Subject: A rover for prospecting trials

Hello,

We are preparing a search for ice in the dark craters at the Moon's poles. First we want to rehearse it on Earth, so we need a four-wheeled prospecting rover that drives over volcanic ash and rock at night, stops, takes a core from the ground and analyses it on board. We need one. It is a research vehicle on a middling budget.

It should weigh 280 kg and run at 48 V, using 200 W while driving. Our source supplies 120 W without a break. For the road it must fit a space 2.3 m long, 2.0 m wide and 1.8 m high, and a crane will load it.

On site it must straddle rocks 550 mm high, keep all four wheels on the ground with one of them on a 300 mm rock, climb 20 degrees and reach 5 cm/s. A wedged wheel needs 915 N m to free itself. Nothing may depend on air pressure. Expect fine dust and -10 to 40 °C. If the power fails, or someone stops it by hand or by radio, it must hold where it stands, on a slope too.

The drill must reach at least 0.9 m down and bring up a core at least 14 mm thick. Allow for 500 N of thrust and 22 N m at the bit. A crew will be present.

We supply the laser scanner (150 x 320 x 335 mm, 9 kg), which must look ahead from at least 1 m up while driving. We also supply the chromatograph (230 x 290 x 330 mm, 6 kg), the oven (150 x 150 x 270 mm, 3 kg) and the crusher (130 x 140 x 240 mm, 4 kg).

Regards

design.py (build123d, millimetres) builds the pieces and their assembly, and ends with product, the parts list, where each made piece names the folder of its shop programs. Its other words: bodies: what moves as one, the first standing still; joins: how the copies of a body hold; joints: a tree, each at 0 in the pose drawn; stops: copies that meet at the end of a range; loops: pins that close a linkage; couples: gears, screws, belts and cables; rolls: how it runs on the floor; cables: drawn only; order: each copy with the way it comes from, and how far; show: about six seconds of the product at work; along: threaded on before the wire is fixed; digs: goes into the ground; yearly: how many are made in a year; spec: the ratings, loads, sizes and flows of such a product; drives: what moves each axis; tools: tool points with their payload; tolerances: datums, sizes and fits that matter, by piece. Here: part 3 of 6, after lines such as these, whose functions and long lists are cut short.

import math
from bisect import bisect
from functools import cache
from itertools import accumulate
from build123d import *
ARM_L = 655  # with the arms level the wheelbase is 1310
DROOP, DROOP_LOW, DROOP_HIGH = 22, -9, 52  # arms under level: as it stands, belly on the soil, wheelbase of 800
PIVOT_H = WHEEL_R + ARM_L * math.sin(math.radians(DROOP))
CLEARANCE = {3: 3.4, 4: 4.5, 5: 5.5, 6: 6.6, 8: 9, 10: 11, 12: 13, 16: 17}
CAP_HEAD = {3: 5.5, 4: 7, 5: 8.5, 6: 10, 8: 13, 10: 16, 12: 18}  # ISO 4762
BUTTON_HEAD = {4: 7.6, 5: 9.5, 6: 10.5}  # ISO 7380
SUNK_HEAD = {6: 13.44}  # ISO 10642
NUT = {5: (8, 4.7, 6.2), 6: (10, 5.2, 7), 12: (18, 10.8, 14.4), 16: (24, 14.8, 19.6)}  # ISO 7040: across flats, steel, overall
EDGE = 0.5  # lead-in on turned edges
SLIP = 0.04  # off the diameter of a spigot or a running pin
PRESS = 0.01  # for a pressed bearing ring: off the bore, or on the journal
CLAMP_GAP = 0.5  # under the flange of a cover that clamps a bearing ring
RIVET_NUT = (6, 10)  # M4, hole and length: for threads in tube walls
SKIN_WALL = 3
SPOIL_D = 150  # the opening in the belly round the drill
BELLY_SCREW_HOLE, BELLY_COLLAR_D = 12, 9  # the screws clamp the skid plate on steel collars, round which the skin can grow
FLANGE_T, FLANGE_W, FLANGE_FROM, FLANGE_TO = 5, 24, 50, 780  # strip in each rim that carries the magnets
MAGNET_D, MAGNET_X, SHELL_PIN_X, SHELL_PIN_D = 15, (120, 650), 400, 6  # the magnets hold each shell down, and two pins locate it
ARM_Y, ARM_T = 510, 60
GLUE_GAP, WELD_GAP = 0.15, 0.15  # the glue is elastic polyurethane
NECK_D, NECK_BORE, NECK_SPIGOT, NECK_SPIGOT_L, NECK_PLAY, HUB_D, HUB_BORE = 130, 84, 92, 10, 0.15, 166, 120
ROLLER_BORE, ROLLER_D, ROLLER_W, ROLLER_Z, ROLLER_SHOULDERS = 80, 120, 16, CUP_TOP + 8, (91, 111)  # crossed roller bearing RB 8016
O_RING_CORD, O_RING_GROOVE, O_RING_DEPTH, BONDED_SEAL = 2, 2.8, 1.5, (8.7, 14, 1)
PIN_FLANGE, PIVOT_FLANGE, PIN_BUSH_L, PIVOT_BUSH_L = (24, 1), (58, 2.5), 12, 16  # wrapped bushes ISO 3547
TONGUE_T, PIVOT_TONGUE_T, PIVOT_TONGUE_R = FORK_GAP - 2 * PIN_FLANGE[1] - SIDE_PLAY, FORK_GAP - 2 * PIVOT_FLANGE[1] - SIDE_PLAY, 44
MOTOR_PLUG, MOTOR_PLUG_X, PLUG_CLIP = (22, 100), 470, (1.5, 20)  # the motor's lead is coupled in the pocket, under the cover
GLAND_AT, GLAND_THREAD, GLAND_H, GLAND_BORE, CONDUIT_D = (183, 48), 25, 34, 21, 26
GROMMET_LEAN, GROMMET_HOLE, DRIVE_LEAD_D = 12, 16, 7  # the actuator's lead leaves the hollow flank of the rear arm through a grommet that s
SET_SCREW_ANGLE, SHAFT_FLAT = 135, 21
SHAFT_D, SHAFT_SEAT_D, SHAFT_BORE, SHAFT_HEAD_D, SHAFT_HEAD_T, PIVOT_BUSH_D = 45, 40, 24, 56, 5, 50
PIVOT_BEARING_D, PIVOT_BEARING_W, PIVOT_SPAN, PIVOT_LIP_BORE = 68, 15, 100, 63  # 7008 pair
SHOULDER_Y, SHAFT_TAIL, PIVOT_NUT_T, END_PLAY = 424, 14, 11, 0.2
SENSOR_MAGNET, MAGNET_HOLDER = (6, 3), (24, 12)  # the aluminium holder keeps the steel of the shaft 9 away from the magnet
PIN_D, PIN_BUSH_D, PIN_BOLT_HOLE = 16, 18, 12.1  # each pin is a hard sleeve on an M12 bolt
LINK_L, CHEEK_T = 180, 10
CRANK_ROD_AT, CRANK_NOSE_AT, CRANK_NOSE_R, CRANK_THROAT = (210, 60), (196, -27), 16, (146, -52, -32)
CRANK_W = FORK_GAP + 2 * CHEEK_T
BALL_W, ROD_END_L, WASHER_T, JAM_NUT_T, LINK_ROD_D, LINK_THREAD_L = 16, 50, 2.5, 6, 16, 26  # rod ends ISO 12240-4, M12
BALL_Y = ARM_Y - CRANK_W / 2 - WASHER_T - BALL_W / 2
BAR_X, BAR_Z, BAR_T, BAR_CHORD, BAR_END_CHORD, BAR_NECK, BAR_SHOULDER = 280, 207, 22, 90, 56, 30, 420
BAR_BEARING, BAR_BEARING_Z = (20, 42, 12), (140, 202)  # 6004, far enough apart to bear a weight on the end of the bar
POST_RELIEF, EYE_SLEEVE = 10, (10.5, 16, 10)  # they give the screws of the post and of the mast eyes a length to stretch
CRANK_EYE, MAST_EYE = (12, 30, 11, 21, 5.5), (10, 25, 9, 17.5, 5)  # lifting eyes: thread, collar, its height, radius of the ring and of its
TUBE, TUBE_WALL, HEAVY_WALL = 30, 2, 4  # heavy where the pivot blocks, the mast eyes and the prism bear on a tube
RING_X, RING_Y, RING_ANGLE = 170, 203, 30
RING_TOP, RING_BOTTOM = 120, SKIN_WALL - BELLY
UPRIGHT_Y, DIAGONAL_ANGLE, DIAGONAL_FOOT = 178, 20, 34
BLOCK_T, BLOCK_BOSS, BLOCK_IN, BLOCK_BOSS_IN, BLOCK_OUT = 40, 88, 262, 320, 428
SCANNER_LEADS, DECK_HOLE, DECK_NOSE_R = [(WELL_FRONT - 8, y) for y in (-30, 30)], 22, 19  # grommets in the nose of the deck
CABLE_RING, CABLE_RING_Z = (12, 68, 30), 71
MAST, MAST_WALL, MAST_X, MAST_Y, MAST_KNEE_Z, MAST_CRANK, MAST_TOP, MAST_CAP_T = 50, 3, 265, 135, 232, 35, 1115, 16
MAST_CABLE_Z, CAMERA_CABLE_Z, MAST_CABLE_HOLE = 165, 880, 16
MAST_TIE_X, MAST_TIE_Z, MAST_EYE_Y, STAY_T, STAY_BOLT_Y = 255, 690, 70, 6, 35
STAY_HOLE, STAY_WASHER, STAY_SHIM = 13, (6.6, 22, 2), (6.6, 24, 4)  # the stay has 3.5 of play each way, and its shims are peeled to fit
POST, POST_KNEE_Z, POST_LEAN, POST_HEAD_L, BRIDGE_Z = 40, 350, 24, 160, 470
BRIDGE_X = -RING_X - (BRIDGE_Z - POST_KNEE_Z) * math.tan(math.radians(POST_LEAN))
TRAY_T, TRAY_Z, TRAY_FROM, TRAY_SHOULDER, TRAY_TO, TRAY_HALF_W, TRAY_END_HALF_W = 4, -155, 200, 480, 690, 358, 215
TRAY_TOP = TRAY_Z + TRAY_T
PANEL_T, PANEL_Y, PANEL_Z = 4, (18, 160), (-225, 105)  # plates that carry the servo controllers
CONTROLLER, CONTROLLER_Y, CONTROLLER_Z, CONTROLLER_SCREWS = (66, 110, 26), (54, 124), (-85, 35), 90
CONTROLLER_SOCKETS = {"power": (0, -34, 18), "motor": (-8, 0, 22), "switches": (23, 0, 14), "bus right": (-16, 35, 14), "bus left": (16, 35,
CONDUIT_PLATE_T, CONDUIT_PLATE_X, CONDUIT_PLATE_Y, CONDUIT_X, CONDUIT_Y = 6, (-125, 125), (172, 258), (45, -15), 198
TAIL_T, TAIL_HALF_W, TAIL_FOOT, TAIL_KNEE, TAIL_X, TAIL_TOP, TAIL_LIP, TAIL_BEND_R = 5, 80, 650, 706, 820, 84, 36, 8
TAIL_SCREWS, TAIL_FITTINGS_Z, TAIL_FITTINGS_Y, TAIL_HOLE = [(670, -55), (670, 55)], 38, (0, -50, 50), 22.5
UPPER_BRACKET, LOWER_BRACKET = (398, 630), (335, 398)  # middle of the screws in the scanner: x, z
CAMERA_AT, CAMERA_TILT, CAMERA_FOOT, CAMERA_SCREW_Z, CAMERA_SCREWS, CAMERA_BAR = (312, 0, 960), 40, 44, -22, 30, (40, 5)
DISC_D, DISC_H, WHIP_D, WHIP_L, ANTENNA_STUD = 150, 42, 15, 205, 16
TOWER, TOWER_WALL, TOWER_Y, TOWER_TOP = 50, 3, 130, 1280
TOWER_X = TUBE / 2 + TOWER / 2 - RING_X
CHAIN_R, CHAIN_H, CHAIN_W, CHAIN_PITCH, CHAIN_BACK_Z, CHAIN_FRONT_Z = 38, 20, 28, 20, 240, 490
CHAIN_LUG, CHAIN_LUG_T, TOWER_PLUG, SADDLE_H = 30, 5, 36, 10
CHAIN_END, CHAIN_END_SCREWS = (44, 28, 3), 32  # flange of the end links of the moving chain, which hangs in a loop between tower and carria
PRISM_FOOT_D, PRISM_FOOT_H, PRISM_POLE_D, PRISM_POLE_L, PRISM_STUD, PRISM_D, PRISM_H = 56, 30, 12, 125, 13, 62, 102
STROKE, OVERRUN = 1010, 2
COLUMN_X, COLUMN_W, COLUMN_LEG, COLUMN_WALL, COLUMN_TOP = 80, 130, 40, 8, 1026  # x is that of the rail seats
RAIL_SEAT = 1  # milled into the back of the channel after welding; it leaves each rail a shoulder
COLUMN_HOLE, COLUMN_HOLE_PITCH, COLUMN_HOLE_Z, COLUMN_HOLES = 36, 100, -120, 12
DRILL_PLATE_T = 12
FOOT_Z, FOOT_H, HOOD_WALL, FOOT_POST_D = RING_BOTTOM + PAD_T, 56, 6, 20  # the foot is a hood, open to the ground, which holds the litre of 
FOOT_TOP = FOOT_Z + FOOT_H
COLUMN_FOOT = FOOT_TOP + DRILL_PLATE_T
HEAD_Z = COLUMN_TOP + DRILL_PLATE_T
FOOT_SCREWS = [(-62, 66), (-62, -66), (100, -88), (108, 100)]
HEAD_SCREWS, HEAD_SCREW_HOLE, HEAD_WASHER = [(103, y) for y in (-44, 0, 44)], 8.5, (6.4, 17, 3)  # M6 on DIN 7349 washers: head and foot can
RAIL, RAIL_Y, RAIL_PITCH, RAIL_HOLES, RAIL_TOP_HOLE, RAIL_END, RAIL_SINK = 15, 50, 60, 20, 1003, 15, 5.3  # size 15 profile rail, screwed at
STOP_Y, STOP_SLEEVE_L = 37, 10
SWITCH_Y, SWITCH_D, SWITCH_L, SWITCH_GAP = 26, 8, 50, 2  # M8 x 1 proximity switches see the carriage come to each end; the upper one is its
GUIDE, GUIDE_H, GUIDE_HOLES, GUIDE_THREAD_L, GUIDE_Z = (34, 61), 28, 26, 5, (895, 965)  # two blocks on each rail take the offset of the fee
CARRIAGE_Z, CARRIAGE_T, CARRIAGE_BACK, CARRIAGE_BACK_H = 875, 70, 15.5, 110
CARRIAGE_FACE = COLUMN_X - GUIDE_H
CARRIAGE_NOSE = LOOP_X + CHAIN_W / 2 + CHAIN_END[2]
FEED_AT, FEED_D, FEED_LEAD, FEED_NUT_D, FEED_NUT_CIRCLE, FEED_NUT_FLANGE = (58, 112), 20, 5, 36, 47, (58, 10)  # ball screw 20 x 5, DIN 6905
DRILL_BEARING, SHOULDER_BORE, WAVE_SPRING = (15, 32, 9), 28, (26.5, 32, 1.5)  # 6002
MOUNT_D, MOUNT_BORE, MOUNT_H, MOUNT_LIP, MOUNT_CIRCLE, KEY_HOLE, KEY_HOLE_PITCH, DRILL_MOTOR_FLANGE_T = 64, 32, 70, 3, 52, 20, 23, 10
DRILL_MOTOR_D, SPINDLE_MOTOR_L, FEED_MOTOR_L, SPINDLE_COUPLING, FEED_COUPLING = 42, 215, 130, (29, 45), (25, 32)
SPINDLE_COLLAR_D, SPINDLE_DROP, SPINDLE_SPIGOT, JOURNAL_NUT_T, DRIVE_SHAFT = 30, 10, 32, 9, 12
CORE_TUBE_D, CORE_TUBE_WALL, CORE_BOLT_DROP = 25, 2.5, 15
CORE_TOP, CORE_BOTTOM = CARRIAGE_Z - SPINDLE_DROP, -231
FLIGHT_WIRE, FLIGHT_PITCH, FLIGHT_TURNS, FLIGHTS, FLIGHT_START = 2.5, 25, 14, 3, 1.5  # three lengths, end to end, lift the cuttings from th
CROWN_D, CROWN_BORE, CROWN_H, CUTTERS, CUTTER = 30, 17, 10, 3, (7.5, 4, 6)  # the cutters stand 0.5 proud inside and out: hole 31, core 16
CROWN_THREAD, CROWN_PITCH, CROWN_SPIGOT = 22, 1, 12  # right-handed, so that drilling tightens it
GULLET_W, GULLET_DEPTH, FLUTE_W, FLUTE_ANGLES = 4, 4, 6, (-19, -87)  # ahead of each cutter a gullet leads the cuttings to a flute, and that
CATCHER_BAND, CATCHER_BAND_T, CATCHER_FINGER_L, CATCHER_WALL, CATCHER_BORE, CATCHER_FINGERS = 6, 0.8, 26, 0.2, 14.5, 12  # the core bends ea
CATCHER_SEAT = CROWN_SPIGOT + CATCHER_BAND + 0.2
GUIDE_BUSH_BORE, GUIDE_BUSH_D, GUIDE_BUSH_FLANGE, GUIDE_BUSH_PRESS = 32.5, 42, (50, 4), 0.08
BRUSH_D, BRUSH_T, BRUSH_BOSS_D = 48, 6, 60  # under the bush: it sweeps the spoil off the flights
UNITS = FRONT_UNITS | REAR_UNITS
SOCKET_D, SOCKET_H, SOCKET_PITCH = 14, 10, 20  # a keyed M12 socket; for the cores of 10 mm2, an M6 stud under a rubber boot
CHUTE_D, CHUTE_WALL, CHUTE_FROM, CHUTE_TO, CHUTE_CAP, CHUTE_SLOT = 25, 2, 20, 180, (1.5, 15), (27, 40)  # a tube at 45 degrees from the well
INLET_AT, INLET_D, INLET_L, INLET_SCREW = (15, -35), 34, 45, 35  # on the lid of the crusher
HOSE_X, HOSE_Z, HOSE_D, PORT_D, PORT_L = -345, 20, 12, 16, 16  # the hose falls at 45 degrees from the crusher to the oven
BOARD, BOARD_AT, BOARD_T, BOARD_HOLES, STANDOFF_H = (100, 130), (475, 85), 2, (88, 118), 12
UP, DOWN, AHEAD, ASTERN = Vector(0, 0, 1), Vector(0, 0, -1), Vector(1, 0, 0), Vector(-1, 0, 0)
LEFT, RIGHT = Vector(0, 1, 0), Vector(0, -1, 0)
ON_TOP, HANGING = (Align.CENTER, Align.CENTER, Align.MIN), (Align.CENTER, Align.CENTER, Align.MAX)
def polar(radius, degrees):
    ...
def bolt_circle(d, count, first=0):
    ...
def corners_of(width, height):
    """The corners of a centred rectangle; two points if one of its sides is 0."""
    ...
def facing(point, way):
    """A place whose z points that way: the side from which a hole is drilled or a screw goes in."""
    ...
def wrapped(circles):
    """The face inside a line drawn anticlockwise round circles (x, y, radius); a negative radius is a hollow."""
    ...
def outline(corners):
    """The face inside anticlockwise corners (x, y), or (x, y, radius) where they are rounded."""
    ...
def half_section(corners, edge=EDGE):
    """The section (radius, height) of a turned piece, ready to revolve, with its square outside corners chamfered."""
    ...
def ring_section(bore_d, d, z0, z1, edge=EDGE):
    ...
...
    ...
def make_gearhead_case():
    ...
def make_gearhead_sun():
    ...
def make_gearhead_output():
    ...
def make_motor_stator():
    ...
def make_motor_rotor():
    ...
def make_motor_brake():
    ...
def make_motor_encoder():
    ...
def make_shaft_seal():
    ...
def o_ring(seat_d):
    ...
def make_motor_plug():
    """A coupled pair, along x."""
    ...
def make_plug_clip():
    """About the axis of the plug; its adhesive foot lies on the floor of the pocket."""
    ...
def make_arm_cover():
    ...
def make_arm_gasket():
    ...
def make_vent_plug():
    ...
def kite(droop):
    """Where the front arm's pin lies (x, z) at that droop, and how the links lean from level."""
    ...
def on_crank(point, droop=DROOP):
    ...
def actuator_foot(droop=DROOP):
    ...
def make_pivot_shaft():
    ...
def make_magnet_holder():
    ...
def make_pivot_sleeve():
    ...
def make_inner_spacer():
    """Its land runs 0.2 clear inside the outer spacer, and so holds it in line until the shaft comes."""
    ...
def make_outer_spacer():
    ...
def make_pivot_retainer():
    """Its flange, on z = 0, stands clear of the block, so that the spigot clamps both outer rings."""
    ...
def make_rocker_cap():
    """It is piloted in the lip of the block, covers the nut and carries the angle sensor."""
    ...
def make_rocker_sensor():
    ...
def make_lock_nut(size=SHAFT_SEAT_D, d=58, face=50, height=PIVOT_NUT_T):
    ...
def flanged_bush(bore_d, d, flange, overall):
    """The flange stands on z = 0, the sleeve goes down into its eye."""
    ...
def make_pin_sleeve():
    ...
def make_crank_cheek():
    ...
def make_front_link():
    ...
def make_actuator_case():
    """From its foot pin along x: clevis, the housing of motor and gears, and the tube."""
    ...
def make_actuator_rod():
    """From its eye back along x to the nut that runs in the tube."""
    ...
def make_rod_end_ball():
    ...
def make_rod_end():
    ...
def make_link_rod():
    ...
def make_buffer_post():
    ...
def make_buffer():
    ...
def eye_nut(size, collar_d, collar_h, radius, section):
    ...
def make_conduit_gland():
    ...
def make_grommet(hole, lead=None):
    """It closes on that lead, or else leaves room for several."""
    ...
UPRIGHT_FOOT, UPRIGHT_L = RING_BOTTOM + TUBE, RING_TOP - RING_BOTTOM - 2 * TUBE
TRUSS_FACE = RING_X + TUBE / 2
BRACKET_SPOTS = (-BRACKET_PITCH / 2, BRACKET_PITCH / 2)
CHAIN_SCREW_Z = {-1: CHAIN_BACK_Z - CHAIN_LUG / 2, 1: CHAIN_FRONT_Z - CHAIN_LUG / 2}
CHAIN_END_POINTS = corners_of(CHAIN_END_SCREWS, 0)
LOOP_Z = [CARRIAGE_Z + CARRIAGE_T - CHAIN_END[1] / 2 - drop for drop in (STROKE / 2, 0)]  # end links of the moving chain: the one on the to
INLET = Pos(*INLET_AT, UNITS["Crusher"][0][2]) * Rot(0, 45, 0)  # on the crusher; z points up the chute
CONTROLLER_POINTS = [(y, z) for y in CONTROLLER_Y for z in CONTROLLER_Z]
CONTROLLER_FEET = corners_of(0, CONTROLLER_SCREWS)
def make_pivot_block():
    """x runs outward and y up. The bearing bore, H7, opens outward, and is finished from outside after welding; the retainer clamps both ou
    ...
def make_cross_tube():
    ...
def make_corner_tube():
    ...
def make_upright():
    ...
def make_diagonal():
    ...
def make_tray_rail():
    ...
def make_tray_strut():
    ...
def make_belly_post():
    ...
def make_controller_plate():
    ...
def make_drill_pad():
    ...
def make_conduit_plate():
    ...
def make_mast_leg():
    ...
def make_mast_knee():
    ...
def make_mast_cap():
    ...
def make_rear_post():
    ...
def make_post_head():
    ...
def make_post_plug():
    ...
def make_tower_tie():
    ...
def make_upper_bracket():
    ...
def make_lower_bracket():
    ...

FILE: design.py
def make_whip_antenna():
    r = WHIP_D / 2
    with BuildPart() as part:
        revolve(Plane.XZ * outline([(0, -ANTENNA_STUD), (8, -ANTENNA_STUD), (8, 0), (13, 0), (13, 12), (r, 18), (r, WHIP_L, 4), (0, WHIP_L)]), Axis.Z)
    return part.part


def make_tower_cap():
    """A plug for the tower, with a saddle between two cheeks for the cable chain."""
    saddle, cheek, groove = CHAIN_R - CHAIN_H / 2, CHAIN_R + CHAIN_H / 2 + 2, CHAIN_W / 2 + 0.5
    arch = lambda r: Plane.XZ * wrapped([(-r, 0, 0), (r, 0, 0), (0, SADDLE_H, r)])
    plug = TOWER - 2 * TOWER_WALL - 0.8
    with BuildPart() as part:
        extrude(arch(cheek), TOWER / 2, both=True)
        extrude(arch(cheek + 1), groove, both=True, mode=Mode.SUBTRACT)
        extrude(arch(saddle - 0.3), groove, both=True)
        extrude(rectangle(-plug / 2, -plug / 2, plug / 2, plug / 2, 3), TOWER_PLUG, dir=DOWN)
        with Locations((0, 0, 8)):
            Box(plug - 8, plug - 8, TOWER_PLUG + 8, align=HANGING, mode=Mode.SUBTRACT)
    return part.part


def make_cable_chain():
    """About the middle of its bend; it hangs down both sides of the tower and is screwed on by its two end lugs."""
    crest = TOWER_TOP + SADDLE_H
    ends = {-1: CHAIN_BACK_Z - crest, 1: CHAIN_FRONT_Z - crest}
    inner, outer = CHAIN_R - CHAIN_H / 2, CHAIN_R + CHAIN_H / 2
    band = lambda r0, r1: Plane.XZ * wrapped([(-r1, ends[-1], 0), (-r0, ends[-1], 0), (0, 0, -r0), (r0, ends[1], 0), (r1, ends[1], 0), (0, 0, r1)])
    with BuildPart() as part:
        extrude(band(inner, outer), CHAIN_W / 2, both=True)
        extrude(band(inner + 3, outer - 4.5), CHAIN_W / 2 - 3, both=True, mode=Mode.SUBTRACT)
        with BuildSketch(Plane.XZ):  # joints between the links
            with Locations(*[(way * outer, z) for way, end in ends.items() for z in range(-CHAIN_PITCH, end + CHAIN_PITCH // 2, -CHAIN_PITCH)]):
                Rectangle(6, 6)
            with PolarLocations(outer, 7, angular_range=180, endpoint=True):
                Rectangle(6, 6)
        extrude(amount=CHAIN_W, both=True, mode=Mode.SUBTRACT)
        for way, end in ends.items():
            with Locations((way * (TOWER + CHAIN_LUG_T) / 2, 0, end + 10)):
                Box(CHAIN_LUG_T, CHAIN_W, CHAIN_LUG + 10, align=HANGING)
            with Locations(facing((way * (TOWER / 2 + CHAIN_LUG_T), 0, end - CHAIN_LUG / 2), (way, 0, 0))):
                bore(CLEARANCE[4], CHAIN_LUG_T)
    return part.part


def make_chain_end():
    """Its flange lies on z = 0; the lead runs along y."""
    width, length, thickness = CHAIN_END
    with BuildPart() as part:
        Box(width, length, thickness, align=ON_TOP)
        with Locations((0, 0, thickness + CHAIN_W / 2)):
            Box(CHAIN_H, length, CHAIN_W)
            Box(CHAIN_H - 6, length, CHAIN_W - 6, mode=Mode.SUBTRACT)
        with at_height(CHAIN_END_POINTS, thickness):
            bore(CLEARANCE[4], thickness)
    return part.part


def make_prism_foot():
    r = PRISM_FOOT_D / 2
    with BuildPart() as part:
        revolve(half_section([(0, 0), (r, 0), (r, 14), (12, PRISM_FOOT_H), (0, PRISM_FOOT_H)]), Axis.Z)
        with Locations((0, 0, PRISM_FOOT_H)):
            bore(8, PRISM_FOOT_H)
    return part.part


def make_prism_pole():
    with BuildPart() as part:
        revolve(half_section([*stud_end(8, 0, -PRISM_STUD)[::-1], (PRISM_POLE_D / 2, 0), (PRISM_POLE_D / 2, PRISM_POLE_L), *stud_end(8, PRISM_POLE_L, PRISM_STUD)]), Axis.Z)
    return part.part


def make_prism_holder():
    r = PRISM_D / 2
    with BuildPart() as part:
        revolve(Plane.XZ * outline([(0, 0), (12, 0), (r, 14, 12), (r, 40, 10), (20, 46), (8, 46), (8, 80), (20, 80), (r, 88), (r, PRISM_H, 3), (0, PRISM_H)]), Axis.Z)
        with from_below([(0, 0)], 0):
            bore(8, PRISM_STUD + 2)
    return part.part


def make_prism_glass():
    with BuildPart() as part:
        with BuildSketch(Plane.XY.offset(46)):
            RegularPolygon(20, 6)
            Circle(8, mode=Mode.SUBTRACT)
        extrude(amount=34)
    return part.part


# ================================================================ DRILL (x and y as on the body)
RAIL_HOLE_Z = [RAIL_TOP_HOLE - k * RAIL_PITCH for k in range(RAIL_HOLES)]
RAIL_SCREW_Z = RAIL_HOLE_Z[::2] + RAIL_HOLE_Z[-1:]
STOP_SCREW_Z = [GUIDE_Z[1] + OVERRUN + (GUIDE[1] + CAP_HEAD[4]) / 2, GUIDE_Z[0] - STROKE - (GUIDE[1] + CAP_HEAD[4]) / 2]  # sleeves beside the rails stop the blocks
SWITCH_Z = [CARRIAGE_Z + CARRIAGE_BACK_H, CARRIAGE_Z - STROKE + OVERRUN]  # each switches as an edge of the carriage passes its middle, short of the stop
MOUNT_POINTS = bolt_circle(MOUNT_CIRCLE, 4, 45)
FEED_NUT_POINTS = bolt_circle(FEED_NUT_CIRCLE, 4, 45)
GUIDE_POINTS = corners_of(GUIDE_HOLES, GUIDE_HOLES)
CARRIAGE_TOP, HEAD_TOP, TIE_TOP = CARRIAGE_Z + CARRIAGE_T, HEAD_Z + DRILL_PLATE_T, MAST_TIE_Z + TUBE / 2
STAY_Z, COLUMN_BACK = TIE_TOP + STAY_SHIM[2], COLUMN_X - RAIL_SEAT
COLUMN_END = (COLUMN_X, COLUMN_X + COLUMN_LEG + 8, COLUMN_W / 2 + 8)  # the plates stand 8 beyond the legs of the channel, and are flush with the rail seats
COLUMN_HALF = [(COLUMN_WALL, COLUMN_W / 2 - COLUMN_WALL), (COLUMN_LEG, COLUMN_W / 2 - COLUMN_WALL), (COLUMN_LEG, COLUMN_W / 2), (0, COLUMN_W / 2)]
COLUMN_SECTION = [(x, -y) for x, y in COLUMN_HALF[::-1]] + COLUMN_HALF
DRIVE_END, JOURNAL_R = MOUNT_H / 2 - 2, (DRILL_BEARING[0] + PRESS) / 2


def about_feed(points):
    return [(FEED_AT[0] + x, FEED_AT[1] + y) for x, y in points]


def make_drill_column():
    """A channel along z, with its back on x = 0. Both rail seats, their shoulders and their threads are cut in one set-up after welding."""
    shoulder = RAIL_Y - RAIL / 2
    with BuildPart() as part:
        extrude(Plane.XY.offset(COLUMN_FOOT) * outline(COLUMN_SECTION), COLUMN_TOP - COLUMN_FOOT, dir=UP)
        for y0, y1 in ((-COLUMN_W, -shoulder), (shoulder, COLUMN_W)):
            extrude(Plane.YZ * rectangle(y0, COLUMN_FOOT, y1, COLUMN_TOP), RAIL_SEAT, dir=AHEAD, mode=Mode.SUBTRACT)
        with Locations(*[facing((0, 0, COLUMN_HOLE_Z + k * COLUMN_HOLE_PITCH), ASTERN) for k in range(COLUMN_HOLES)]):
            bore(COLUMN_HOLE, COLUMN_WALL)
        with Locations(*[facing((0, side * y, z), ASTERN) for side in (-1, 1) for y, heights in ((RAIL_Y, RAIL_SCREW_Z), (STOP_Y, STOP_SCREW_Z)) for z in heights]):
            bore(4, COLUMN_WALL)
        with Locations(*[facing((0, SWITCH_Y, z), ASTERN) for z in SWITCH_Z]):
            bore(SWITCH_D, COLUMN_WALL)
    return part.part


def make_drill_foot():
    """z is 0 on its top. The plate stands on the hood and two posts. It has no dowels: the screw, with the carriage run down, finds its place before it is tightened to the column.
    The lower bearing of the feed screw floats on a wave spring, as the column grows more than the screw."""
    (_, front, side), hood, post = COLUMN_END, SPOIL_D / 2 + HOOD_WALL, FOOT_POST_D / 2
    lugs, posts = FOOT_SCREWS[:2], FOOT_SCREWS[2:]
    under, edge = Plane.XY.offset(-DRILL_PLATE_T), 2
    with BuildPart() as part:
        extrude(wrapped([(*lugs[0], post + edge), (0, 0, hood + edge), (*lugs[1], post + edge), (*posts[0], post + edge), (front - 8, 8 - side, 8), (front - 8, side - 8, 8),
                         (*posts[1], post + edge), (*FEED_AT, 26)]), DRILL_PLATE_T, dir=DOWN)
        with BuildSketch(under):
            add(wrapped([(0, 0, hood), (*lugs[0], post), (0, 0, hood), (*lugs[1], post)]))
            Circle(SPOIL_D / 2, mode=Mode.SUBTRACT)
            with Locations(*posts):
                Circle(post)
        extrude(amount=FOOT_H - DRILL_PLATE_T, dir=DOWN)
        with Locations(under):
            Cylinder(BRUSH_BOSS_D / 2, BRUSH_T, align=HANGING)
            bore(BRUSH_D, BRUSH_T)
        fitted_bore(GUIDE_BUSH_D, DRILL_PLATE_T)
        with Locations(FEED_AT):
            fitted_bore(DRILL_BEARING[1], DRILL_BEARING[2] + WAVE_SPRING[2])
            bore(SHOULDER_BORE, DRILL_PLATE_T)
        with Locations(*FOOT_SCREWS):
            bore(CLEARANCE[8], FOOT_H)
        with Locations(*HEAD_SCREWS):
            bore(HEAD_SCREW_HOLE, DRILL_PLATE_T)
    return part.part


def make_column_cap():
    back, front, side = COLUMN_END
    return plate(rectangle(back, -side, front, side, 8), DRILL_PLATE_T, [(6, HEAD_SCREWS)])


def make_feed_head():
    """It has no dowels: the screw, with the carriage run up, finds its place before the head is tightened."""
    back, front, side = COLUMN_END
    seat, width = DRILL_BEARING[1:]
    with BuildPart() as part:
        extrude(wrapped([(back + 8, 8 - side, 8), (front - 8, 8 - side, 8), (front - 8, side - 8, 8), (*FEED_AT, MOUNT_D / 2 + 2), (back - 30, 40, -30)]), DRILL_PLATE_T, dir=UP)
        with at_height([FEED_AT], DRILL_PLATE_T):
            fitted_bore(seat, width)
            bore(SHOULDER_BORE, DRILL_PLATE_T)
        with at_height(HEAD_SCREWS, DRILL_PLATE_T):
            bore(HEAD_SCREW_HOLE, DRILL_PLATE_T)
        with at_height(about_feed(MOUNT_POINTS), DRILL_PLATE_T):
            bore(5, DRILL_PLATE_T)
    return part.part


def make_drill_stay():
    root, half, tip = COLUMN_BACK + 2 * COLUMN_WALL, COLUMN_W / 2 - COLUMN_WALL - 0.1, MAST_TIE_X + TUBE / 2
    side = [(root, half, 0), (COLUMN_X + COLUMN_LEG + 10, half, 0), (tip, STAY_BOLT_Y + 13, 8)]
    return plate(outline([(x, -y, r) for x, y, r in side] + side[::-1]), STAY_T, [(STAY_HOLE, [(MAST_TIE_X, y) for y in (-STAY_BOLT_Y, STAY_BOLT_Y)]), (64, [(175, 0)])])


def make_guide_rail():
    """Along x, standing on z = 0."""
    with BuildPart() as part:
        waisted = [(RAIL / 2, 0), (RAIL / 2, 5), (RAIL / 2 - 1.5, 7), (RAIL / 2 - 1.5, 10), (RAIL / 2, 12), (RAIL / 2, RAIL)]
        extrude(Plane.YZ.offset(RAIL_HOLE_Z[-1] - RAIL_END) * outline(waisted + [(-y, z) for y, z in waisted[::-1]]), RAIL_HOLE_Z[0] - RAIL_HOLE_Z[-1] + 2 * RAIL_END, dir=(1, 0, 0))
        with at_height([(z, 0) for z in RAIL_HOLE_Z], RAIL):
            bore(CLEARANCE[4], RAIL)
            bore(7.5, RAIL_SINK)
    return part.part


def make_guide_block():
    (width, length), slot = GUIDE, RAIL / 2 + 0.04
    half = [(slot, RAIL + 0.04), (slot, 11.95), (slot - 1.5, 9.95), (slot - 1.5, 7.05), (slot, 5.05), (slot, 4.3), (width / 2, 4.3), (width / 2, GUIDE_H)]
    with BuildPart() as part:
        extrude(Plane.YZ * outline(half + [(-y, z) for y, z in half[::-1]]), length / 2, both=True)
        with at_height(GUIDE_POINTS, GUIDE_H):
            bore(4, GUIDE_THREAD_L)
    return part.part


def make_carriage():
    """Its back rises over the body, to take the upper blocks; its nose carries the end of the moving chain."""
    back, side, hollow, boss, nut = CARRIAGE_FACE - CARRIAGE_BACK, RAIL_Y + GUIDE[0] / 2 + 3, 10.5, MOUNT_D / 2 - EDGE, FEED_NUT_FLANGE[0] / 2 + 1
    (seat, width), waist, nose = DRILL_BEARING[1:], RAIL_Y - GUIDE_HOLES / 2 - CAP_HEAD[4] / 2 - 0.3, CHAIN_END[0] / 2 + 3
    with BuildPart() as part:
        extrude(wrapped([(back + 2, 2 - side, 2), (CARRIAGE_FACE - 2, 2 - side, 2), (CARRIAGE_FACE + hollow, side + 1, -hollow), (*FEED_AT, nut), (back - hollow, 85, -hollow),
                         (back - hollow, waist, -hollow), (0, 0, boss), (CARRIAGE_NOSE + 3, nose - 3, 3), (CARRIAGE_NOSE + 3, 3 - nose, 3), (0, 0, boss),
                         (back - hollow, -waist, -hollow)]), CARRIAGE_T, dir=UP)
        extrude(rectangle(back, -side, CARRIAGE_FACE, side, 2), CARRIAGE_BACK_H, dir=UP)
        with Locations((0, 0, CARRIAGE_T)):
            fitted_bore(seat - PRESS, width)
            bore(SHOULDER_BORE, CARRIAGE_T)
        with from_below([(0, 0)], 0):
            fitted_bore(seat - PRESS, width)
        with at_height([FEED_AT], CARRIAGE_T):
            fitted_bore(FEED_NUT_D + 0.1, CARRIAGE_T)
        with at_height(MOUNT_POINTS, CARRIAGE_T):
            tapped(5, 14)
        with at_height(about_feed(FEED_NUT_POINTS), CARRIAGE_T):
            tapped(6, 14)
        with at_height([(-42, 0)], CARRIAGE_T):  # lightens the nose
            bore(28, CARRIAGE_T)
        with Locations(*[facing((CARRIAGE_NOSE, y, LOOP_Z[1] - CARRIAGE_Z), ASTERN) for y, _ in CHAIN_END_POINTS]):
            tapped(4, 10)
        with Locations(*[facing((back, y + dy, z + dz - CARRIAGE_Z), ASTERN) for y in (-RAIL_Y, RAIL_Y) for z in GUIDE_Z for dy, dz in GUIDE_POINTS]):
            bore(CLEARANCE[4], CARRIAGE_BACK)
    return part.part


def make_limit_switch():
    """z is 0 on its sensing face."""
    with BuildPart() as part:
        revolve(half_section([(0, -SWITCH_L), (SWITCH_D / 2, -SWITCH_L), (SWITCH_D / 2, 0), (0, 0)]), Axis.Z)
    return part.part


def drive_end(z):
    """Section above a bearing whose top is at z: M15 x 1 for the lock nut, then the stub for the coupling."""
    crest, stub, thread_top = DRILL_BEARING[0] / 2, DRIVE_SHAFT / 2, z + JOURNAL_NUT_T + 3
    return [(JOURNAL_R, z - 3), (crest, z - 2), (crest - 0.8, z - 2), (crest - 0.8, z), (crest, z + 0.8), (crest, thread_top), (stub, thread_top), (stub, z + DRIVE_END),
            (0, z + DRIVE_END)]


def make_feed_screw():
    width = DRILL_BEARING[2]
    with BuildPart() as part:
        revolve(half_section([(0, FOOT_TOP - width), (JOURNAL_R, FOOT_TOP - width), (JOURNAL_R, FOOT_TOP), (FEED_D / 2, FOOT_TOP), (FEED_D / 2, HEAD_TOP - width),
                              (JOURNAL_R, HEAD_TOP - width), *drive_end(HEAD_TOP)]), Axis.Z)
    return part.part


def make_feed_nut():
    (flange, thickness), inside = FEED_NUT_FLANGE, FEED_D / 2 + 0.05
    with BuildPart() as part:
        revolve(half_section([(inside, -42), (FEED_NUT_D / 2, -42), (FEED_NUT_D / 2, 0), (flange / 2, 0), (flange / 2, thickness), (inside, thickness)]), Axis.Z)
        with at_height(FEED_NUT_POINTS + corners_of(0, FEED_NUT_CIRCLE), thickness):  # four of its six holes are used
            bore(CLEARANCE[6], thickness)
    return part.part


def make_motor_mount():
    """Its lip holds the outer ring of the bearing below."""
    with BuildPart() as part:
        revolve(half_section([(SHOULDER_BORE / 2, 0), (MOUNT_D / 2, 0), (MOUNT_D / 2, MOUNT_H), (MOUNT_BORE / 2, MOUNT_H), (MOUNT_BORE / 2, MOUNT_LIP), (SHOULDER_BORE / 2, MOUNT_LIP)]), Axis.Z)
        with at_height(MOUNT_POINTS, MOUNT_H):
            bore(6, MOUNT_H)
        with Locations(*[facing((-MOUNT_D / 2, 0, (MOUNT_H + hub * KEY_HOLE_PITCH) / 2), ASTERN) for hub in (-1, 1)]):  # for the key, at each hub of the coupling
            bore(KEY_HOLE, MOUNT_D / 2)
    return part.part


def coupling(d, length, cuts):
    with BuildPart() as part:
        revolve(ring_section(DRIVE_SHAFT, d, -length / 2, length / 2), Axis.Z)
        for z in cuts:
            revolve(ring_section(d - 3, d, z - 0.75, z + 0.75, 0), Axis.Z, mode=Mode.SUBTRACT)
    return part.part


def gearmotor(length):
    r, pilot, shaft = DRILL_MOTOR_D / 2, (MOUNT_BORE - SLIP) / 2, DRIVE_SHAFT / 2 + 0.05
    with BuildPart() as part:
        revolve(half_section([(shaft, -3), (pilot, -3), (pilot, 0), (MOUNT_D / 2, 0), (MOUNT_D / 2, DRILL_MOTOR_FLANGE_T), (r, DRILL_MOTOR_FLANGE_T), (r, 0.35 * length), (r - 1, 0.35 * length),
                              (r - 1, length - 28), (r, length - 28), (r, length), (SOCKET_D / 2, length), (SOCKET_D / 2, length + SOCKET_H), (0, length + SOCKET_H), (0, 30.1),
                              (shaft + 3, 30.1), (shaft + 3, 19.9), (shaft, 19.9)]), Axis.Z)
        with at_height(MOUNT_POINTS, DRILL_MOTOR_FLANGE_T):
            bore(CLEARANCE[5], DRILL_MOTOR_FLANGE_T)
    return part.part


def make_gearmotor_shaft():
    shaft = DRIVE_SHAFT / 2
    with BuildPart() as part:
        revolve(half_section([(0, -DRIVE_END), (shaft, -DRIVE_END), (shaft, 20), (shaft + 3, 20), (shaft + 3, 30), (0, 30)]), Axis.Z)
    return part.part


def make_spindle():
    """z is 0 on the underside of the carriage."""
    collar, spigot, tip = SPINDLE_COLLAR_D / 2, CORE_TUBE_D / 2 - CORE_TUBE_WALL - 0.1, -SPINDLE_DROP - SPINDLE_SPIGOT
    with BuildPart() as part:
        revolve(half_section([(0, tip), (spigot, tip), (spigot, -SPINDLE_DROP), (collar, -SPINDLE_DROP), (collar, -3), (10, -3), (10, 0), (JOURNAL_R, 0), *drive_end(CARRIAGE_T)]), Axis.Z)
        with Locations(facing((0, collar, -SPINDLE_DROP - CORE_BOLT_DROP), LEFT)):
            bore(6.1, 2 * collar)
    return part.part


def make_core_tube():
    with BuildPart() as part:
        revolve(ring_section(CORE_TUBE_D - 2 * CORE_TUBE_WALL, CORE_TUBE_D, 0, CORE_TOP - CORE_BOTTOM, 0), Axis.Z)
        with Locations(facing((0, CORE_TUBE_D / 2, CORE_TOP - CORE_BOTTOM - CORE_BOLT_DROP), LEFT)):
            bore(6.1, CORE_TUBE_D)
        with from_below([(0, 0)], 0):  # M22 x 1 for the crown; the tap drill goes on, as the seat of the core catcher
            bore(CROWN_THREAD, CROWN_SPIGOT + 2)
            bore(CROWN_THREAD - CROWN_PITCH, CATCHER_SEAT)
    return part.part

FLIGHT_R = (CORE_TUBE_D + FLIGHT_WIRE) / 2 + 0.02


def make_flight():
    with BuildPart() as part:
        with BuildLine():
            path = Helix(FLIGHT_PITCH, FLIGHT_PITCH * FLIGHT_TURNS, FLIGHT_R)
        with BuildSketch(Plane(path @ 0, z_dir=path % 0)):
            Circle(FLIGHT_WIRE / 2)
        sweep(is_frenet=True)
    return part.part


def make_crown():
    """z is 0 at the end of the core tube. Each cutter is brazed against the back of its gullet, and a land behind it steadies the crown in the hole."""
    inside, crest, root = CROWN_BORE / 2, CROWN_THREAD / 2, CROWN_THREAD / 2 - 0.8 * CROWN_PITCH
    first, last = FLUTE_ANGLES
    with BuildPart() as part:
        revolve(half_section([(inside, -CROWN_H), (CROWN_D / 2, -CROWN_H), (CROWN_D / 2, 0), (root, 0), (root, 2), (crest, 2.8), (crest, CROWN_SPIGOT - 0.8), (root, CROWN_SPIGOT),
                              (inside, CROWN_SPIGOT)], 0), Axis.Z)
        with BuildSketch():
            with PolarLocations(0, CUTTERS):
                SlotArc(Edge.make_circle((CORE_TUBE_D + FLUTE_W) / 2, start_angle=last, end_angle=first), FLUTE_W)
        extrude(amount=-CROWN_H, mode=Mode.SUBTRACT)
        with Locations((0, 0, -CROWN_H)):
            with PolarLocations(CROWN_D / 3, CUTTERS):
                with Locations((0, -GULLET_W / 2)):
                    Box(CROWN_D / 2, CUTTER[1] + GULLET_W + 0.1, GULLET_DEPTH, align=ON_TOP, mode=Mode.SUBTRACT)
    return part.part


def make_cutter():
    """It hangs from z = 0, relieved behind its leading edge."""
    length, width, height = CUTTER
    with BuildPart() as part:
        extrude(Plane.YZ * outline([(-width / 2, -height), (width / 2, 1.2 - height), (width / 2, 0), (-width / 2, 0)]), length / 2, both=True)
    return part.part


def make_core_catcher():
    """A spring basket whose band turns freely between the crown and a shoulder of the tube, so that it stands still with the core:
    the core passes its fingers on the way up, and is held by them when the drill is drawn."""
    outside, tips, top = (CROWN_THREAD - CROWN_PITCH) / 2 - 0.05, CATCHER_BORE / 2, CATCHER_BAND + CATCHER_FINGER_L
    inside = outside - CATCHER_BAND_T
    with BuildPart() as part:
        revolve(half_section([(inside, 0), (outside, 0), (outside, CATCHER_BAND), (inside + CATCHER_WALL, CATCHER_BAND), (tips + CATCHER_WALL, top), (tips, top), (inside, CATCHER_BAND)], 0), Axis.Z)
        with Locations((0, 0, CATCHER_BAND)):
            with PolarLocations(outside, CATCHER_FINGERS):
                Box(outside, 1, top, align=ON_TOP, mode=Mode.SUBTRACT)
    return part.part


def make_guide_bush():
    (flange, thickness), inside, outside, length = GUIDE_BUSH_FLANGE, GUIDE_BUSH_BORE / 2, (GUIDE_BUSH_D + GUIDE_BUSH_PRESS) / 2, DRILL_PLATE_T
    with BuildPart() as part:
        revolve(half_section([(inside, -length), (outside, -length), (outside, 0), (flange / 2, 0), (flange / 2, thickness), (inside, thickness)]), Axis.Z)
    return part.part


def make_flight_brush():
    """The bristles reach in to the tube; they are drawn only as far as the flights bend them aside"""
    return ring(CROWN_D + 0.5, BRUSH_D - 2 * GLUE_GAP, -BRUSH_T, 0, 0)


# ================================================================ ELECTRICS
def unit_sockets(name):
    columns, rows = UNITS[name][3]
    return [(SOCKET_PITCH * (i - (columns - 1) / 2), SOCKET_PITCH * (k - (rows - 1) / 2)) for i in range(columns) for k in range(rows)]


def make_unit(name):
    """A bought case with tapped feet, and keyed sockets in its lid."""
    (length, width, height), _, spread, _ = UNITS[name]
    with BuildPart() as part:
        extrude(rectangle(-length / 2, -width / 2, length / 2, width / 2, 5), height, dir=UP)
        chamfer(part.edges().group_by(Axis.Z)[-1], 1.5)
        with from_below(corners_of(*spread), 0):
            bore(5, 10)
        with at_height(unit_sockets(name), height):
            Cylinder(SOCKET_D / 2, SOCKET_H, align=ON_TOP)
    return part.part


def port(name, z, side):
    """The root of the hose's stub in a side wall of that unit, pointing along the hose."""
    (_, width, _), [(x, _)], *_ = UNITS[name]
    return facing((HOSE_X - x, side * width / 2, z - TRAY_TOP), (0, side, side))


HOSE_FALL = UNITS["Crusher"][1][0][1] - UNITS["Oven"][1][0][1] - (UNITS["Crusher"][0][1] + UNITS["Oven"][0][1]) / 2
PORTS = {"Crusher": port("Crusher", HOSE_Z, -1), "Oven": port("Oven", HOSE_Z - HOSE_FALL, 1)}
INLET_SCREW_SEAT = INLET * facing((-CHUTE_D / 2, 0, INLET_SCREW), ASTERN)


def with_port(name):
    with BuildPart() as part:
        add(make_unit(name))
        with Locations(PORTS[name]):
            Cylinder(PORT_D / 2, 2 * PORT_L)
            Cylinder(HOSE_D / 2, PORT_L, align=ON_TOP, mode=Mode.SUBTRACT)
    return part.part


def make_crusher():
    with BuildPart() as part:
        add(with_port("Crusher"))
        with Locations(INLET * Pos(0, 0, INLET_L)):
            Cylinder(INLET_D / 2, INLET_L + INLET_D, align=HANGING)
            bore(CHUTE_D + 0.1, INLET_L - CHUTE_FROM)
            bore(CHUTE_D - 2 * CHUTE_WALL, INLET_L + INLET_D)
        with Locations(INLET_SCREW_SEAT):
            Cylinder(2.5, INLET_D - CHUTE_D + 1, mode=Mode.SUBTRACT)
    return part.part


def make_sample_chute():
    return ring(CHUTE_D - 2 * CHUTE_WALL, CHUTE_D, CHUTE_FROM, CHUTE_TO, 0)


def make_chute_cap():
    (wall, depth), r = CHUTE_CAP, CHUTE_D / 2
    with BuildPart() as part:
        revolve(half_section([(0, 0), (r, 0), (r, -depth), (r + wall, -depth), (r + wall, wall), (0, wall)]), Axis.Z)
    return part.part


def make_controller():
    width, height, depth = CONTROLLER
    with BuildPart() as part:
        extrude(rectangle(-width / 2, -height / 2, width / 2, height / 2, 3), depth, dir=UP)
        with from_below(CONTROLLER_FEET, 0):
            bore(4, 8)
        for x, y, d in CONTROLLER_SOCKETS.values():
            with Locations((x, y, depth)):
                Cylinder(d / 2, SOCKET_H, align=ON_TOP)
    return part.part


def make_cable_ring():
    """Its adhesive foot lies on z = 0; the leads run along x."""
    length, reach, width = CABLE_RING
    with BuildPart() as part:
        extrude(Plane.YZ * rectangle(-width / 2, 0, width / 2, reach, 3), length / 2, both=True)
        extrude(Plane.YZ * rectangle(2 - width / 2, 2, width / 2 - 2, reach - 2, 1), length / 2, both=True, mode=Mode.SUBTRACT)
    return part.part


def make_power_board():
    return plate(rectangle(-BOARD[0] / 2, -BOARD[1] / 2, BOARD[0] / 2, BOARD[1] / 2), BOARD_T, [(3.2, corners_of(*BOARD_HOLES))])


def panel_fitting(front):
    """A fitting for the 22.5 hole of IEC 60947-5-1, with its section in front of the panel."""
    with BuildPart() as part:
        revolve(Plane.XZ * outline([(0, -42), (9.5, -42), (9.5, -16), (11, -14), (11, 0), *front]), Axis.Z)
    return part.part


def make_stop_button():
    return panel_fitting([(15, 0), (15, 8), (10, 8), (10, 16), (20, 16), (20, 26, 4), (8, 30, 20), (0, 30)])


def make_main_switch():
    return panel_fitting([(15, 0), (15, 8, 2), (10, 8), (9, 20, 2), (0, 20)])


def make_charge_socket():
    return panel_fitting([(15, 0), (15, 3), (12, 3), (12, 16), (9.5, 16), (9.5, 4), (0, 4)])


# ================================================================ STANDARD PARTS
def hex_socket(top, size):
    with BuildSketch(Plane.XY.offset(top)) as hexagon:
        RegularPolygon(0.4 * size, 6, major_radius=False)
    return hexagon.sketch


def shank(size, length):
    tip = min(0.12 * size, 0.6)
    return [(0, -length), (size / 2 - tip, -length), (size / 2, tip - length), (size / 2, 0)]


def cap_screw(size, length):
    head = CAP_HEAD[size] / 2
    with BuildPart() as part:
        revolve(half_section([*shank(size, length), (head, 0), (head, 0.9 * size), (0.9 * head, size), (0, size)], 0), Axis.Z)
        extrude(hex_socket(size, size), 0.55 * size, dir=DOWN, mode=Mode.SUBTRACT)
    return part.part


def button_screw(size, length):
    head, top = BUTTON_HEAD[size] / 2, 0.55 * size
    with BuildPart() as part:
        revolve(half_section([*shank(size, length), (head, 0), (head, 0.15 * top), (0.9 * head, 0.4 * top), (0.7 * head, 0.75 * top), (0.4 * head, top), (0, top)], 0), Axis.Z)
        extrude(hex_socket(top, 0.7 * size), 0.3 * size, dir=DOWN, mode=Mode.SUBTRACT)
    return part.part


def sunk_screw(size, length):
    head = SUNK_HEAD[size] / 2
    with BuildPart() as part:
        revolve(half_section([*shank(size, length)[:-1], (size / 2, size / 2 - head), (head, 0), (0, 0)], 0), Axis.Z)
        extrude(hex_socket(0, 0.8 * size), 0.4 * size, dir=DOWN, mode=Mode.SUBTRACT)
    return part.part


def set_screw(size, length):
    with BuildPart() as part:
        revolve(half_section([*shank(size, length), (0, 0)], 0), Axis.Z)
        extrude(hex_socket(0, 0.62 * size), 0.6 * size, dir=DOWN, mode=Mode.SUBTRACT)
    return part.part


def hex_nut(size, flats, height, overall=0):
    with BuildPart() as part:
        with BuildSketch():
            RegularPolygon(flats / 2, 6, major_radius=False)
        extrude(amount=height)
        edge = 0.06 * flats
        revolve(half_section([(0, 0), (flats / 2, 0), (0.58 * flats, edge), (0.58 * flats, height - edge), (flats / 2, height), (0, height)], 0), Axis.Z, mode=Mode.INTERSECT)
        if overall:
            with Locations((0, 0, height)):
                Cone(0.47 * flats, 0.4 * flats, overall - height, align=ON_TOP)
        Cylinder(size / 2, 2 * flats, align=ON_TOP, mode=Mode.SUBTRACT)
    return part.part


def nylock(size):
    return hex_nut(size, *NUT[size])


def washer(bore_d, d, thickness):
    return ring(bore_d, d, 0, thickness, 0)


def make_rivet_nut():
    """Its head lies flush with the wall; the bulge that it is set with isn't drawn"""
    hole, length = RIVET_NUT
    return ring(4, hole, -length, 0, 0)


def magnet(d, height):
    with BuildPart() as part:
        Cylinder(d / 2, height, align=ON_TOP)
    return part.part


def bearing_rings(bore_d, d, width, parting):
    return ring(bore_d, parting, 0, width, 0.3), ring(parting + 0.1, d, 0, width, 0.3)


# ================================================================ PLACES
BODY = Pos(0, 0, PIVOT_H)
SIDES, ENDS = {"right": -1, "left": 1}, {"front": 1, "rear": -1}
CORNERS = {f"{side} {end}": (SIDES[side], ENDS[end]) for side in SIDES for end in ENDS}
BOTH, FORE_AFT = list(SIDES.values()), list(ENDS.values())


def frame(origin, x, z):
    return BODY * Location(Plane(Vector(origin), x_dir=Vector(x), z_dir=Vector(z)))


def on_body(point, way=UP):
    return BODY * facing(point, way)


def tube_at(start, way, side):
    return frame(start, way, Vector(way).cross(Vector(side)))


def leaning(degrees):
    """A direction that leans ahead from upright."""
    return UP.rotate(Axis.Y, degrees)


def arm_way(end):
    return leaning(end * (90 + DROOP))


def arm(side, end):
    return frame((0, side * ARM_Y, 0), arm_way(end), (0, -end, 0))


def on_arms(points, height):
    """Points of the arm's outline, at a height outboard of its middle plane, on all four arms."""
    return [arm(side, end) * facing((x, y, -side * end * height), (0, 0, -side * end)) for side, end in CORNERS.values() for x, y in points]


HUBS = [frame(arm_way(end) * ARM_L + LEFT * side * (ARM_Y + ARM_T / 2), arm_way(end), LEFT * side) for side, end in CORNERS.values()]


def on_hubs(points=((0, 0),), z=0, way=UP):
    return [hub * facing((x, y, z), way) for hub in HUBS for x, y in points]


def hub_level(z=0):
    return [hub * Pos(0, 0, z) for hub in HUBS]


# Pins of each side frame (x, z)
PIVOT, CRANK_FOOT, LINK_FOOT, APEX = Vector(0, 0), on_crank((0, 0)), kite(DROOP)[0], on_crank((LINK_L, 0))
ROD_EYE, NOSE, ACTUATOR_FOOT, BAR_END = on_crank(CRANK_ROD_AT), on_crank(CRANK_NOSE_AT), actuator_foot(), Vector(BAR_X, BAR_Z)


def linked(side, pin, toward, y=ARM_Y):
    """The place of a link that lies in the side frame from one pin toward another."""
    return frame((pin.X, side * y, pin.Y), ((toward - pin).X, 0, (toward - pin).Y), RIGHT)


def on_pins(*seats):
    """Places along the pins of both sides; a seat is (pin, distance from the middle of the body, 1 outward or -1 inward)."""
    return [on_body((pin.X, side * y, pin.Y), LEFT * side * way) for side in BOTH for pin, y, way in seats]


def on_pivots(*heights):
    flat = lambda side: (arm(side, -1) * Pos(polar(1, SET_SCREW_ANGLE))).position - arm(side, -1).position
    return [frame((0, side * (SHOULDER_Y + z), 0), flat(side), LEFT * side) for side in BOTH for z in heights]


def on_link_rods(distance):
    """Both ends of both end links, facing their balls."""
    return [linked(side, (NOSE + BAR_END) / 2, ball, BALL_Y) * facing((distance, 0, 0), AHEAD) for side in BOTH for ball in (NOSE, BAR_END)]


def unit_places(name):
    return [BODY * Pos(x, y, TRAY_TOP) for x, y in UNITS[name][1]]


CRANK_IN, CRANK_OUT, TONGUE_IN, TONGUE_OUT = ARM_Y - CRANK_W / 2, ARM_Y + CRANK_W / 2, ARM_Y - TONGUE_T / 2, ARM_Y + TONGUE_T / 2
PIVOT_BEARINGS = on_pivots(-PIVOT_BEARING_W, -PIVOT_SPAN)
ROCKER_CAPS = [frame((0, side * BLOCK_BOSS_IN, 0), AHEAD, RIGHT * side) for side in BOTH]
PIVOT_RETAINERS = [frame((0, side * (BLOCK_OUT + CLAMP_GAP), 0), AHEAD, LEFT * side) for side in BOTH]
BAR, BAR_BEARINGS = frame((BAR_X, 0, BAR_Z), LEFT, UP), [BODY * Pos(BAR_X, 0, z) for z in BAR_BEARING_Z]
BAR_HUB = BAR * Pos(0, 0, -BAR_T / 2)
RING_LEVELS = (RING_BOTTOM + TUBE / 2, RING_TOP - TUBE / 2)
FLANGES = [BODY * Pos(0, 0, level * FLANGE_T) * turn for level in (0, -1)
           for turn in (Pos(0, 0, FLANGE_T) * Rot(180, 0, 0), Pos(), Rot(0, 0, 180), Pos(0, 0, FLANGE_T) * Rot(0, 180, 0))]
ARM_GLANDS = [arm(*corner) * facing(GLAND_AT, LEFT) for corner in CORNERS.values()]
BODY_GLANDS = [BODY * Pos(x, side * CONDUIT_Y, RING_TOP + CONDUIT_PLATE_T) for side in BOTH for x in CONDUIT_X]
CONTROLLERS = [frame((TRUSS_FACE + PANEL_T, side * y, z), LEFT, AHEAD) for side in BOTH for y, z in CONTROLLER_POINTS]
TAIL = BODY * Pos(0, 0, TRAY_TOP) * Rot(0, 0, 180)
TAIL_FITTINGS = [TAIL * facing((TAIL_X, y, TAIL_FITTINGS_Z - TRAY_TOP), AHEAD) for y in TAIL_FITTINGS_Y]
CAMERA = BODY * Pos(CAMERA_AT) * Rot(0, CAMERA_TILT, 0)
CAMERA_SEAT = CAMERA * Location(Plane((-CAMERA_FOOT, 0, CAMERA_SCREW_Z), x_dir=LEFT, z_dir=ASTERN))
MAST_BOLTS = [(MAST_X + dx, z) for _, z in (LOWER_BRACKET, UPPER_BRACKET) for dx in BRACKET_SPOTS]
MAST_OUT = MAST_Y + MAST / 2
PRISM = BODY * Pos(BRIDGE_X, 0, BRIDGE_Z + TUBE / 2)
POWER_BOARD = BODY * Pos(*BOARD_AT, TRAY_Z + STANDOFF_H)
POST_TOPS = [frame(Vector(-RING_X, side * UPRIGHT_Y, POST_KNEE_Z) + leaning(-POST_LEAN) * POST_HEAD_L, LEFT, leaning(-POST_LEAN)) for side in BOTH]
BUFFER_SEATS = [on_body((RING_X + MAST / 2, side * MAST_Y, BAR_Z), AHEAD) for side in BOTH]
CHAIN_SEATS = [on_body((TOWER_X + way * TOWER / 2, TOWER_Y, z), AHEAD * way) for way, z in CHAIN_SCREW_Z.items()]
CHAIN_ENDS = [frame((TOWER_X + TOWER / 2, TOWER_Y, LOOP_Z[0]), LEFT, AHEAD), frame((CARRIAGE_NOSE, 0, LOOP_Z[1]), RIGHT, ASTERN)]
STOP_SEATS = [on_body((COLUMN_BACK, side * STOP_Y, z), ASTERN) for side in BOTH for z in STOP_SCREW_Z]
HEAD_SEATS = [on_body((x, y, z), way) for z, way in ((HEAD_TOP, UP), (FOOT_TOP - DRILL_PLATE_T, DOWN)) for x, y in HEAD_SCREWS]
STAY_SEATS = [BODY * Pos(MAST_TIE_X, side * STAY_BOLT_Y, STAY_Z + STAY_T) for side in BOTH]
MOTOR_PLUGS = [hub * Pos(MOTOR_PLUG_X - ARM_L, 0, -ARM_T / 2) for hub in HUBS]
VENT_PLUGS = [hub * facing((NECK_D / 2 - 1.5, 0, -ARM_T / 2), AHEAD) for hub in HUBS]
MOUNTS = [BODY * Pos(0, 0, CARRIAGE_TOP), BODY * Pos(*FEED_AT, HEAD_TOP)]  # spindle, feed
DRILL_BEARINGS = [BODY * Pos(0, 0, CARRIAGE_Z), MOUNTS[0] * Pos(0, 0, -DRILL_BEARING[2]), BODY * Pos(*FEED_AT, FOOT_TOP - DRILL_BEARING[2]), MOUNTS[1] * Pos(0, 0, -DRILL_BEARING[2])]

if __name__ == "__main__":
    cross_tube, corner_tube, upright, diagonal, pivot_block = make_cross_tube(), make_corner_tube(), make_upright(), make_diagonal(), make_pivot_block()
    tray_rail, tray_strut, controller_plate, conduit_plate = make_tray_rail(), make_tray_strut(), make_controller_plate(), make_conduit_plate()
    mast_leg, mast_knee, mast_cap, rear_post, post_head, tower_tie = make_mast_leg(), make_mast_knee(), make_mast_cap(), make_rear_post(), make_post_head(), make_tower_tie()
    rim_flange, tread, cell_segment, rim, spoke_disc = make_rim_flange(), make_tread(), make_cell_segment(), make_rim(), make_spoke_disc()
    rim_liner, belly_post, post_plug, shell_pin, cable_ring, flight = make_rim_liner(), make_belly_post(), make_post_plug(), make_shell_pin(), make_cable_ring(), make_flight()
    belly_collar, bonded_seal, stop_sleeve = washer(CLEARANCE[6], BELLY_COLLAR_D, SKIN_WALL), washer(*BONDED_SEAL), washer(4.3, CAP_HEAD[4], STOP_SLEEVE_L)
    hoop_liner, eye_sleeve = make_hoop_liner(), washer(*EYE_SLEEVE)
    shear_hoop, arm_gasket, vent_plug, motor_plug, plug_clip, shell_knob = make_shear_hoop(), make_arm_gasket(), make_vent_plug(), make_motor_plug(), make_plug_clip(), make_shell_knob()
    pivot_retainer, magnet_holder, buffer_post, column_cap, limit_switch = make_pivot_retainer(), make_magnet_holder(), make_buffer_post(), make_column_cap(), make_limit_switch()
    chain_end, chain_nut, contactor, belly_screw, switch_nut = make_chain_end(), make_rivet_nut(), make_unit("Contactor"), sunk_screw(6, 16), hex_nut(SWITCH_D, 13, 4)
    head_washer, stay_washer, stay_shim = washer(*HEAD_WASHER), washer(*STAY_WASHER), washer(*STAY_SHIM)
    neck_o_ring, gear_o_ring, cover_o_ring = (o_ring(seat_d) for seat_d, _ in (NECK_O_RING, GEAR_O_RING, COVER_O_RING))
    wheel_barrel, dust_ring, barrel_flange, hub_cap = make_wheel_barrel(), make_dust_ring(), make_barrel_flange(), make_hub_cap()
    hub_housing, gearhead_plate, bearing_carrier, seal_cover = make_hub_housing(), make_gearhead_plate(), make_bearing_carrier(), make_seal_cover()
    output_shaft, bearing_retainer, shaft_seal = make_output_shaft(), make_bearing_retainer(), make_shaft_seal()
    circular_spline, flexspline, wave_generator, wave_washer = make_circular_spline(), make_flexspline(), make_wave_generator(), washer(5.5, 18, 2)
    gearhead_case, gearhead_sun, gearhead_output = make_gearhead_case(), make_gearhead_sun(), make_gearhead_output()
    motor_stator, motor_rotor, motor_brake, motor_encoder = make_motor_stator(), make_motor_rotor(), make_motor_brake(), make_motor_encoder()
    roller_inner, roller_outer = bearing_rings(ROLLER_BORE, ROLLER_D, ROLLER_W, 100)
    pivot_inner, pivot_outer = bearing_rings(SHAFT_SEAT_D, PIVOT_BEARING_D, PIVOT_BEARING_W, 54)
    bar_inner, bar_outer = bearing_rings(*BAR_BEARING, 27)
    drill_inner, drill_outer = bearing_rings(*DRILL_BEARING, 20.4)
    arm_cover, gland, grommet, mast_grommet, deck_grommet = make_arm_cover(), make_conduit_gland(), make_grommet(GROMMET_HOLE, DRIVE_LEAD_D), make_grommet(MAST_CABLE_HOLE), make_grommet(DECK_HOLE)
    pivot_shaft, pivot_sleeve, inner_spacer, outer_spacer, pivot_nut = make_pivot_shaft(), make_pivot_sleeve(), make_inner_spacer(), make_outer_spacer(), make_lock_nut()
    rocker_cap, rocker_sensor, lifting_eye, mast_eye, buffer = make_rocker_cap(), make_rocker_sensor(), eye_nut(*CRANK_EYE), eye_nut(*MAST_EYE), make_buffer()
    fork_bush, eye_bush = flanged_bush(SHAFT_D, PIVOT_BUSH_D, PIVOT_FLANGE, PIVOT_BUSH_L), flanged_bush(PIN_D, PIN_BUSH_D, PIN_FLANGE, PIN_BUSH_L)
    pin_sleeve, crank_cheek, front_link = make_pin_sleeve(), make_crank_cheek(), make_front_link()
    actuator_case, actuator_rod, rod_end, ball, link_rod = make_actuator_case(), make_actuator_rod(), make_rod_end(), make_rod_end_ball(), make_link_rod()
    upper_bracket, lower_bracket, battery, controller = make_upper_bracket(), make_lower_bracket(), make_unit("Battery"), make_controller()
    guide_rail, guide_block, motor_mount, gearmotor_shaft, cutter = make_guide_rail(), make_guide_block(), make_motor_mount(), make_gearmotor_shaft(), make_cutter()
    journal_nut, fitting_nut = make_lock_nut(DRILL_BEARING[0], 25, 20, JOURNAL_NUT_T), make_lock_nut(22, 30, 28, 6)
    m5_nut, m6_nut, m12_nut, jam_nut, m12_washer, standoff = nylock(5), nylock(6), nylock(12), hex_nut(12, 18, JAM_NUT_T), washer(13, 24, WASHER_T), ring(3, 4.2, 0, STANDOFF_H, 0)
    shell_magnet, sensor_magnet, shaft_set_screw = magnet(MAGNET_D, FLANGE_T), magnet(*SENSOR_MAGNET), set_screw(10, 16)
    cap, button = cache(cap_screw), cache(button_screw)

    assembly = Compound(children=[
        # ---- chassis weldment
        *[frame((0, 0, 0), LEFT * side, AHEAD * side) * pivot_block for side in BOTH],  # Pivot block
        *[tube_at((end * RING_X, -RING_Y, z), LEFT, ASTERN * end) * cross_tube for z in RING_LEVELS for end in FORE_AFT],  # Cross tube
        *[tube_at((end * RING_X, side * RING_Y, z), polar(-end, -side * end * RING_ANGLE), polar(-side, 90 - side * end * RING_ANGLE)) * corner_tube
          for z in RING_LEVELS for end in FORE_AFT for side in BOTH],  # Corner tube
        *[tube_at((end * RING_X, y, UPRIGHT_FOOT), UP, AHEAD) * upright for end in FORE_AFT for y in (-UPRIGHT_Y, 0, UPRIGHT_Y)],  # Upright
        *[tube_at((-RING_X, side * DIAGONAL_FOOT, UPRIGHT_FOOT), UP.rotate(Axis.X, -side * DIAGONAL_ANGLE), (LEFT * side).rotate(Axis.X, -side * DIAGONAL_ANGLE)) * diagonal
          for side in BOTH],  # Diagonal
        BODY * Pos(0, 0, RING_BOTTOM) * make_drill_pad(),  # Drill pad-1
        *[frame((TRUSS_FACE + PANEL_T * (side < 0), 0, 0), LEFT * side, AHEAD * side) * controller_plate for side in BOTH],  # Controller plate
        *[tube_at((end * TRUSS_FACE, side * UPRIGHT_Y, TRAY_Z - TUBE / 2), AHEAD * end, UP) * tray_rail for end in FORE_AFT for side in BOTH],  # Tray rail
        *[BODY * Pos(x, y, RING_BOTTOM) * belly_post for x, y in BELLY_POSTS],  # Belly post
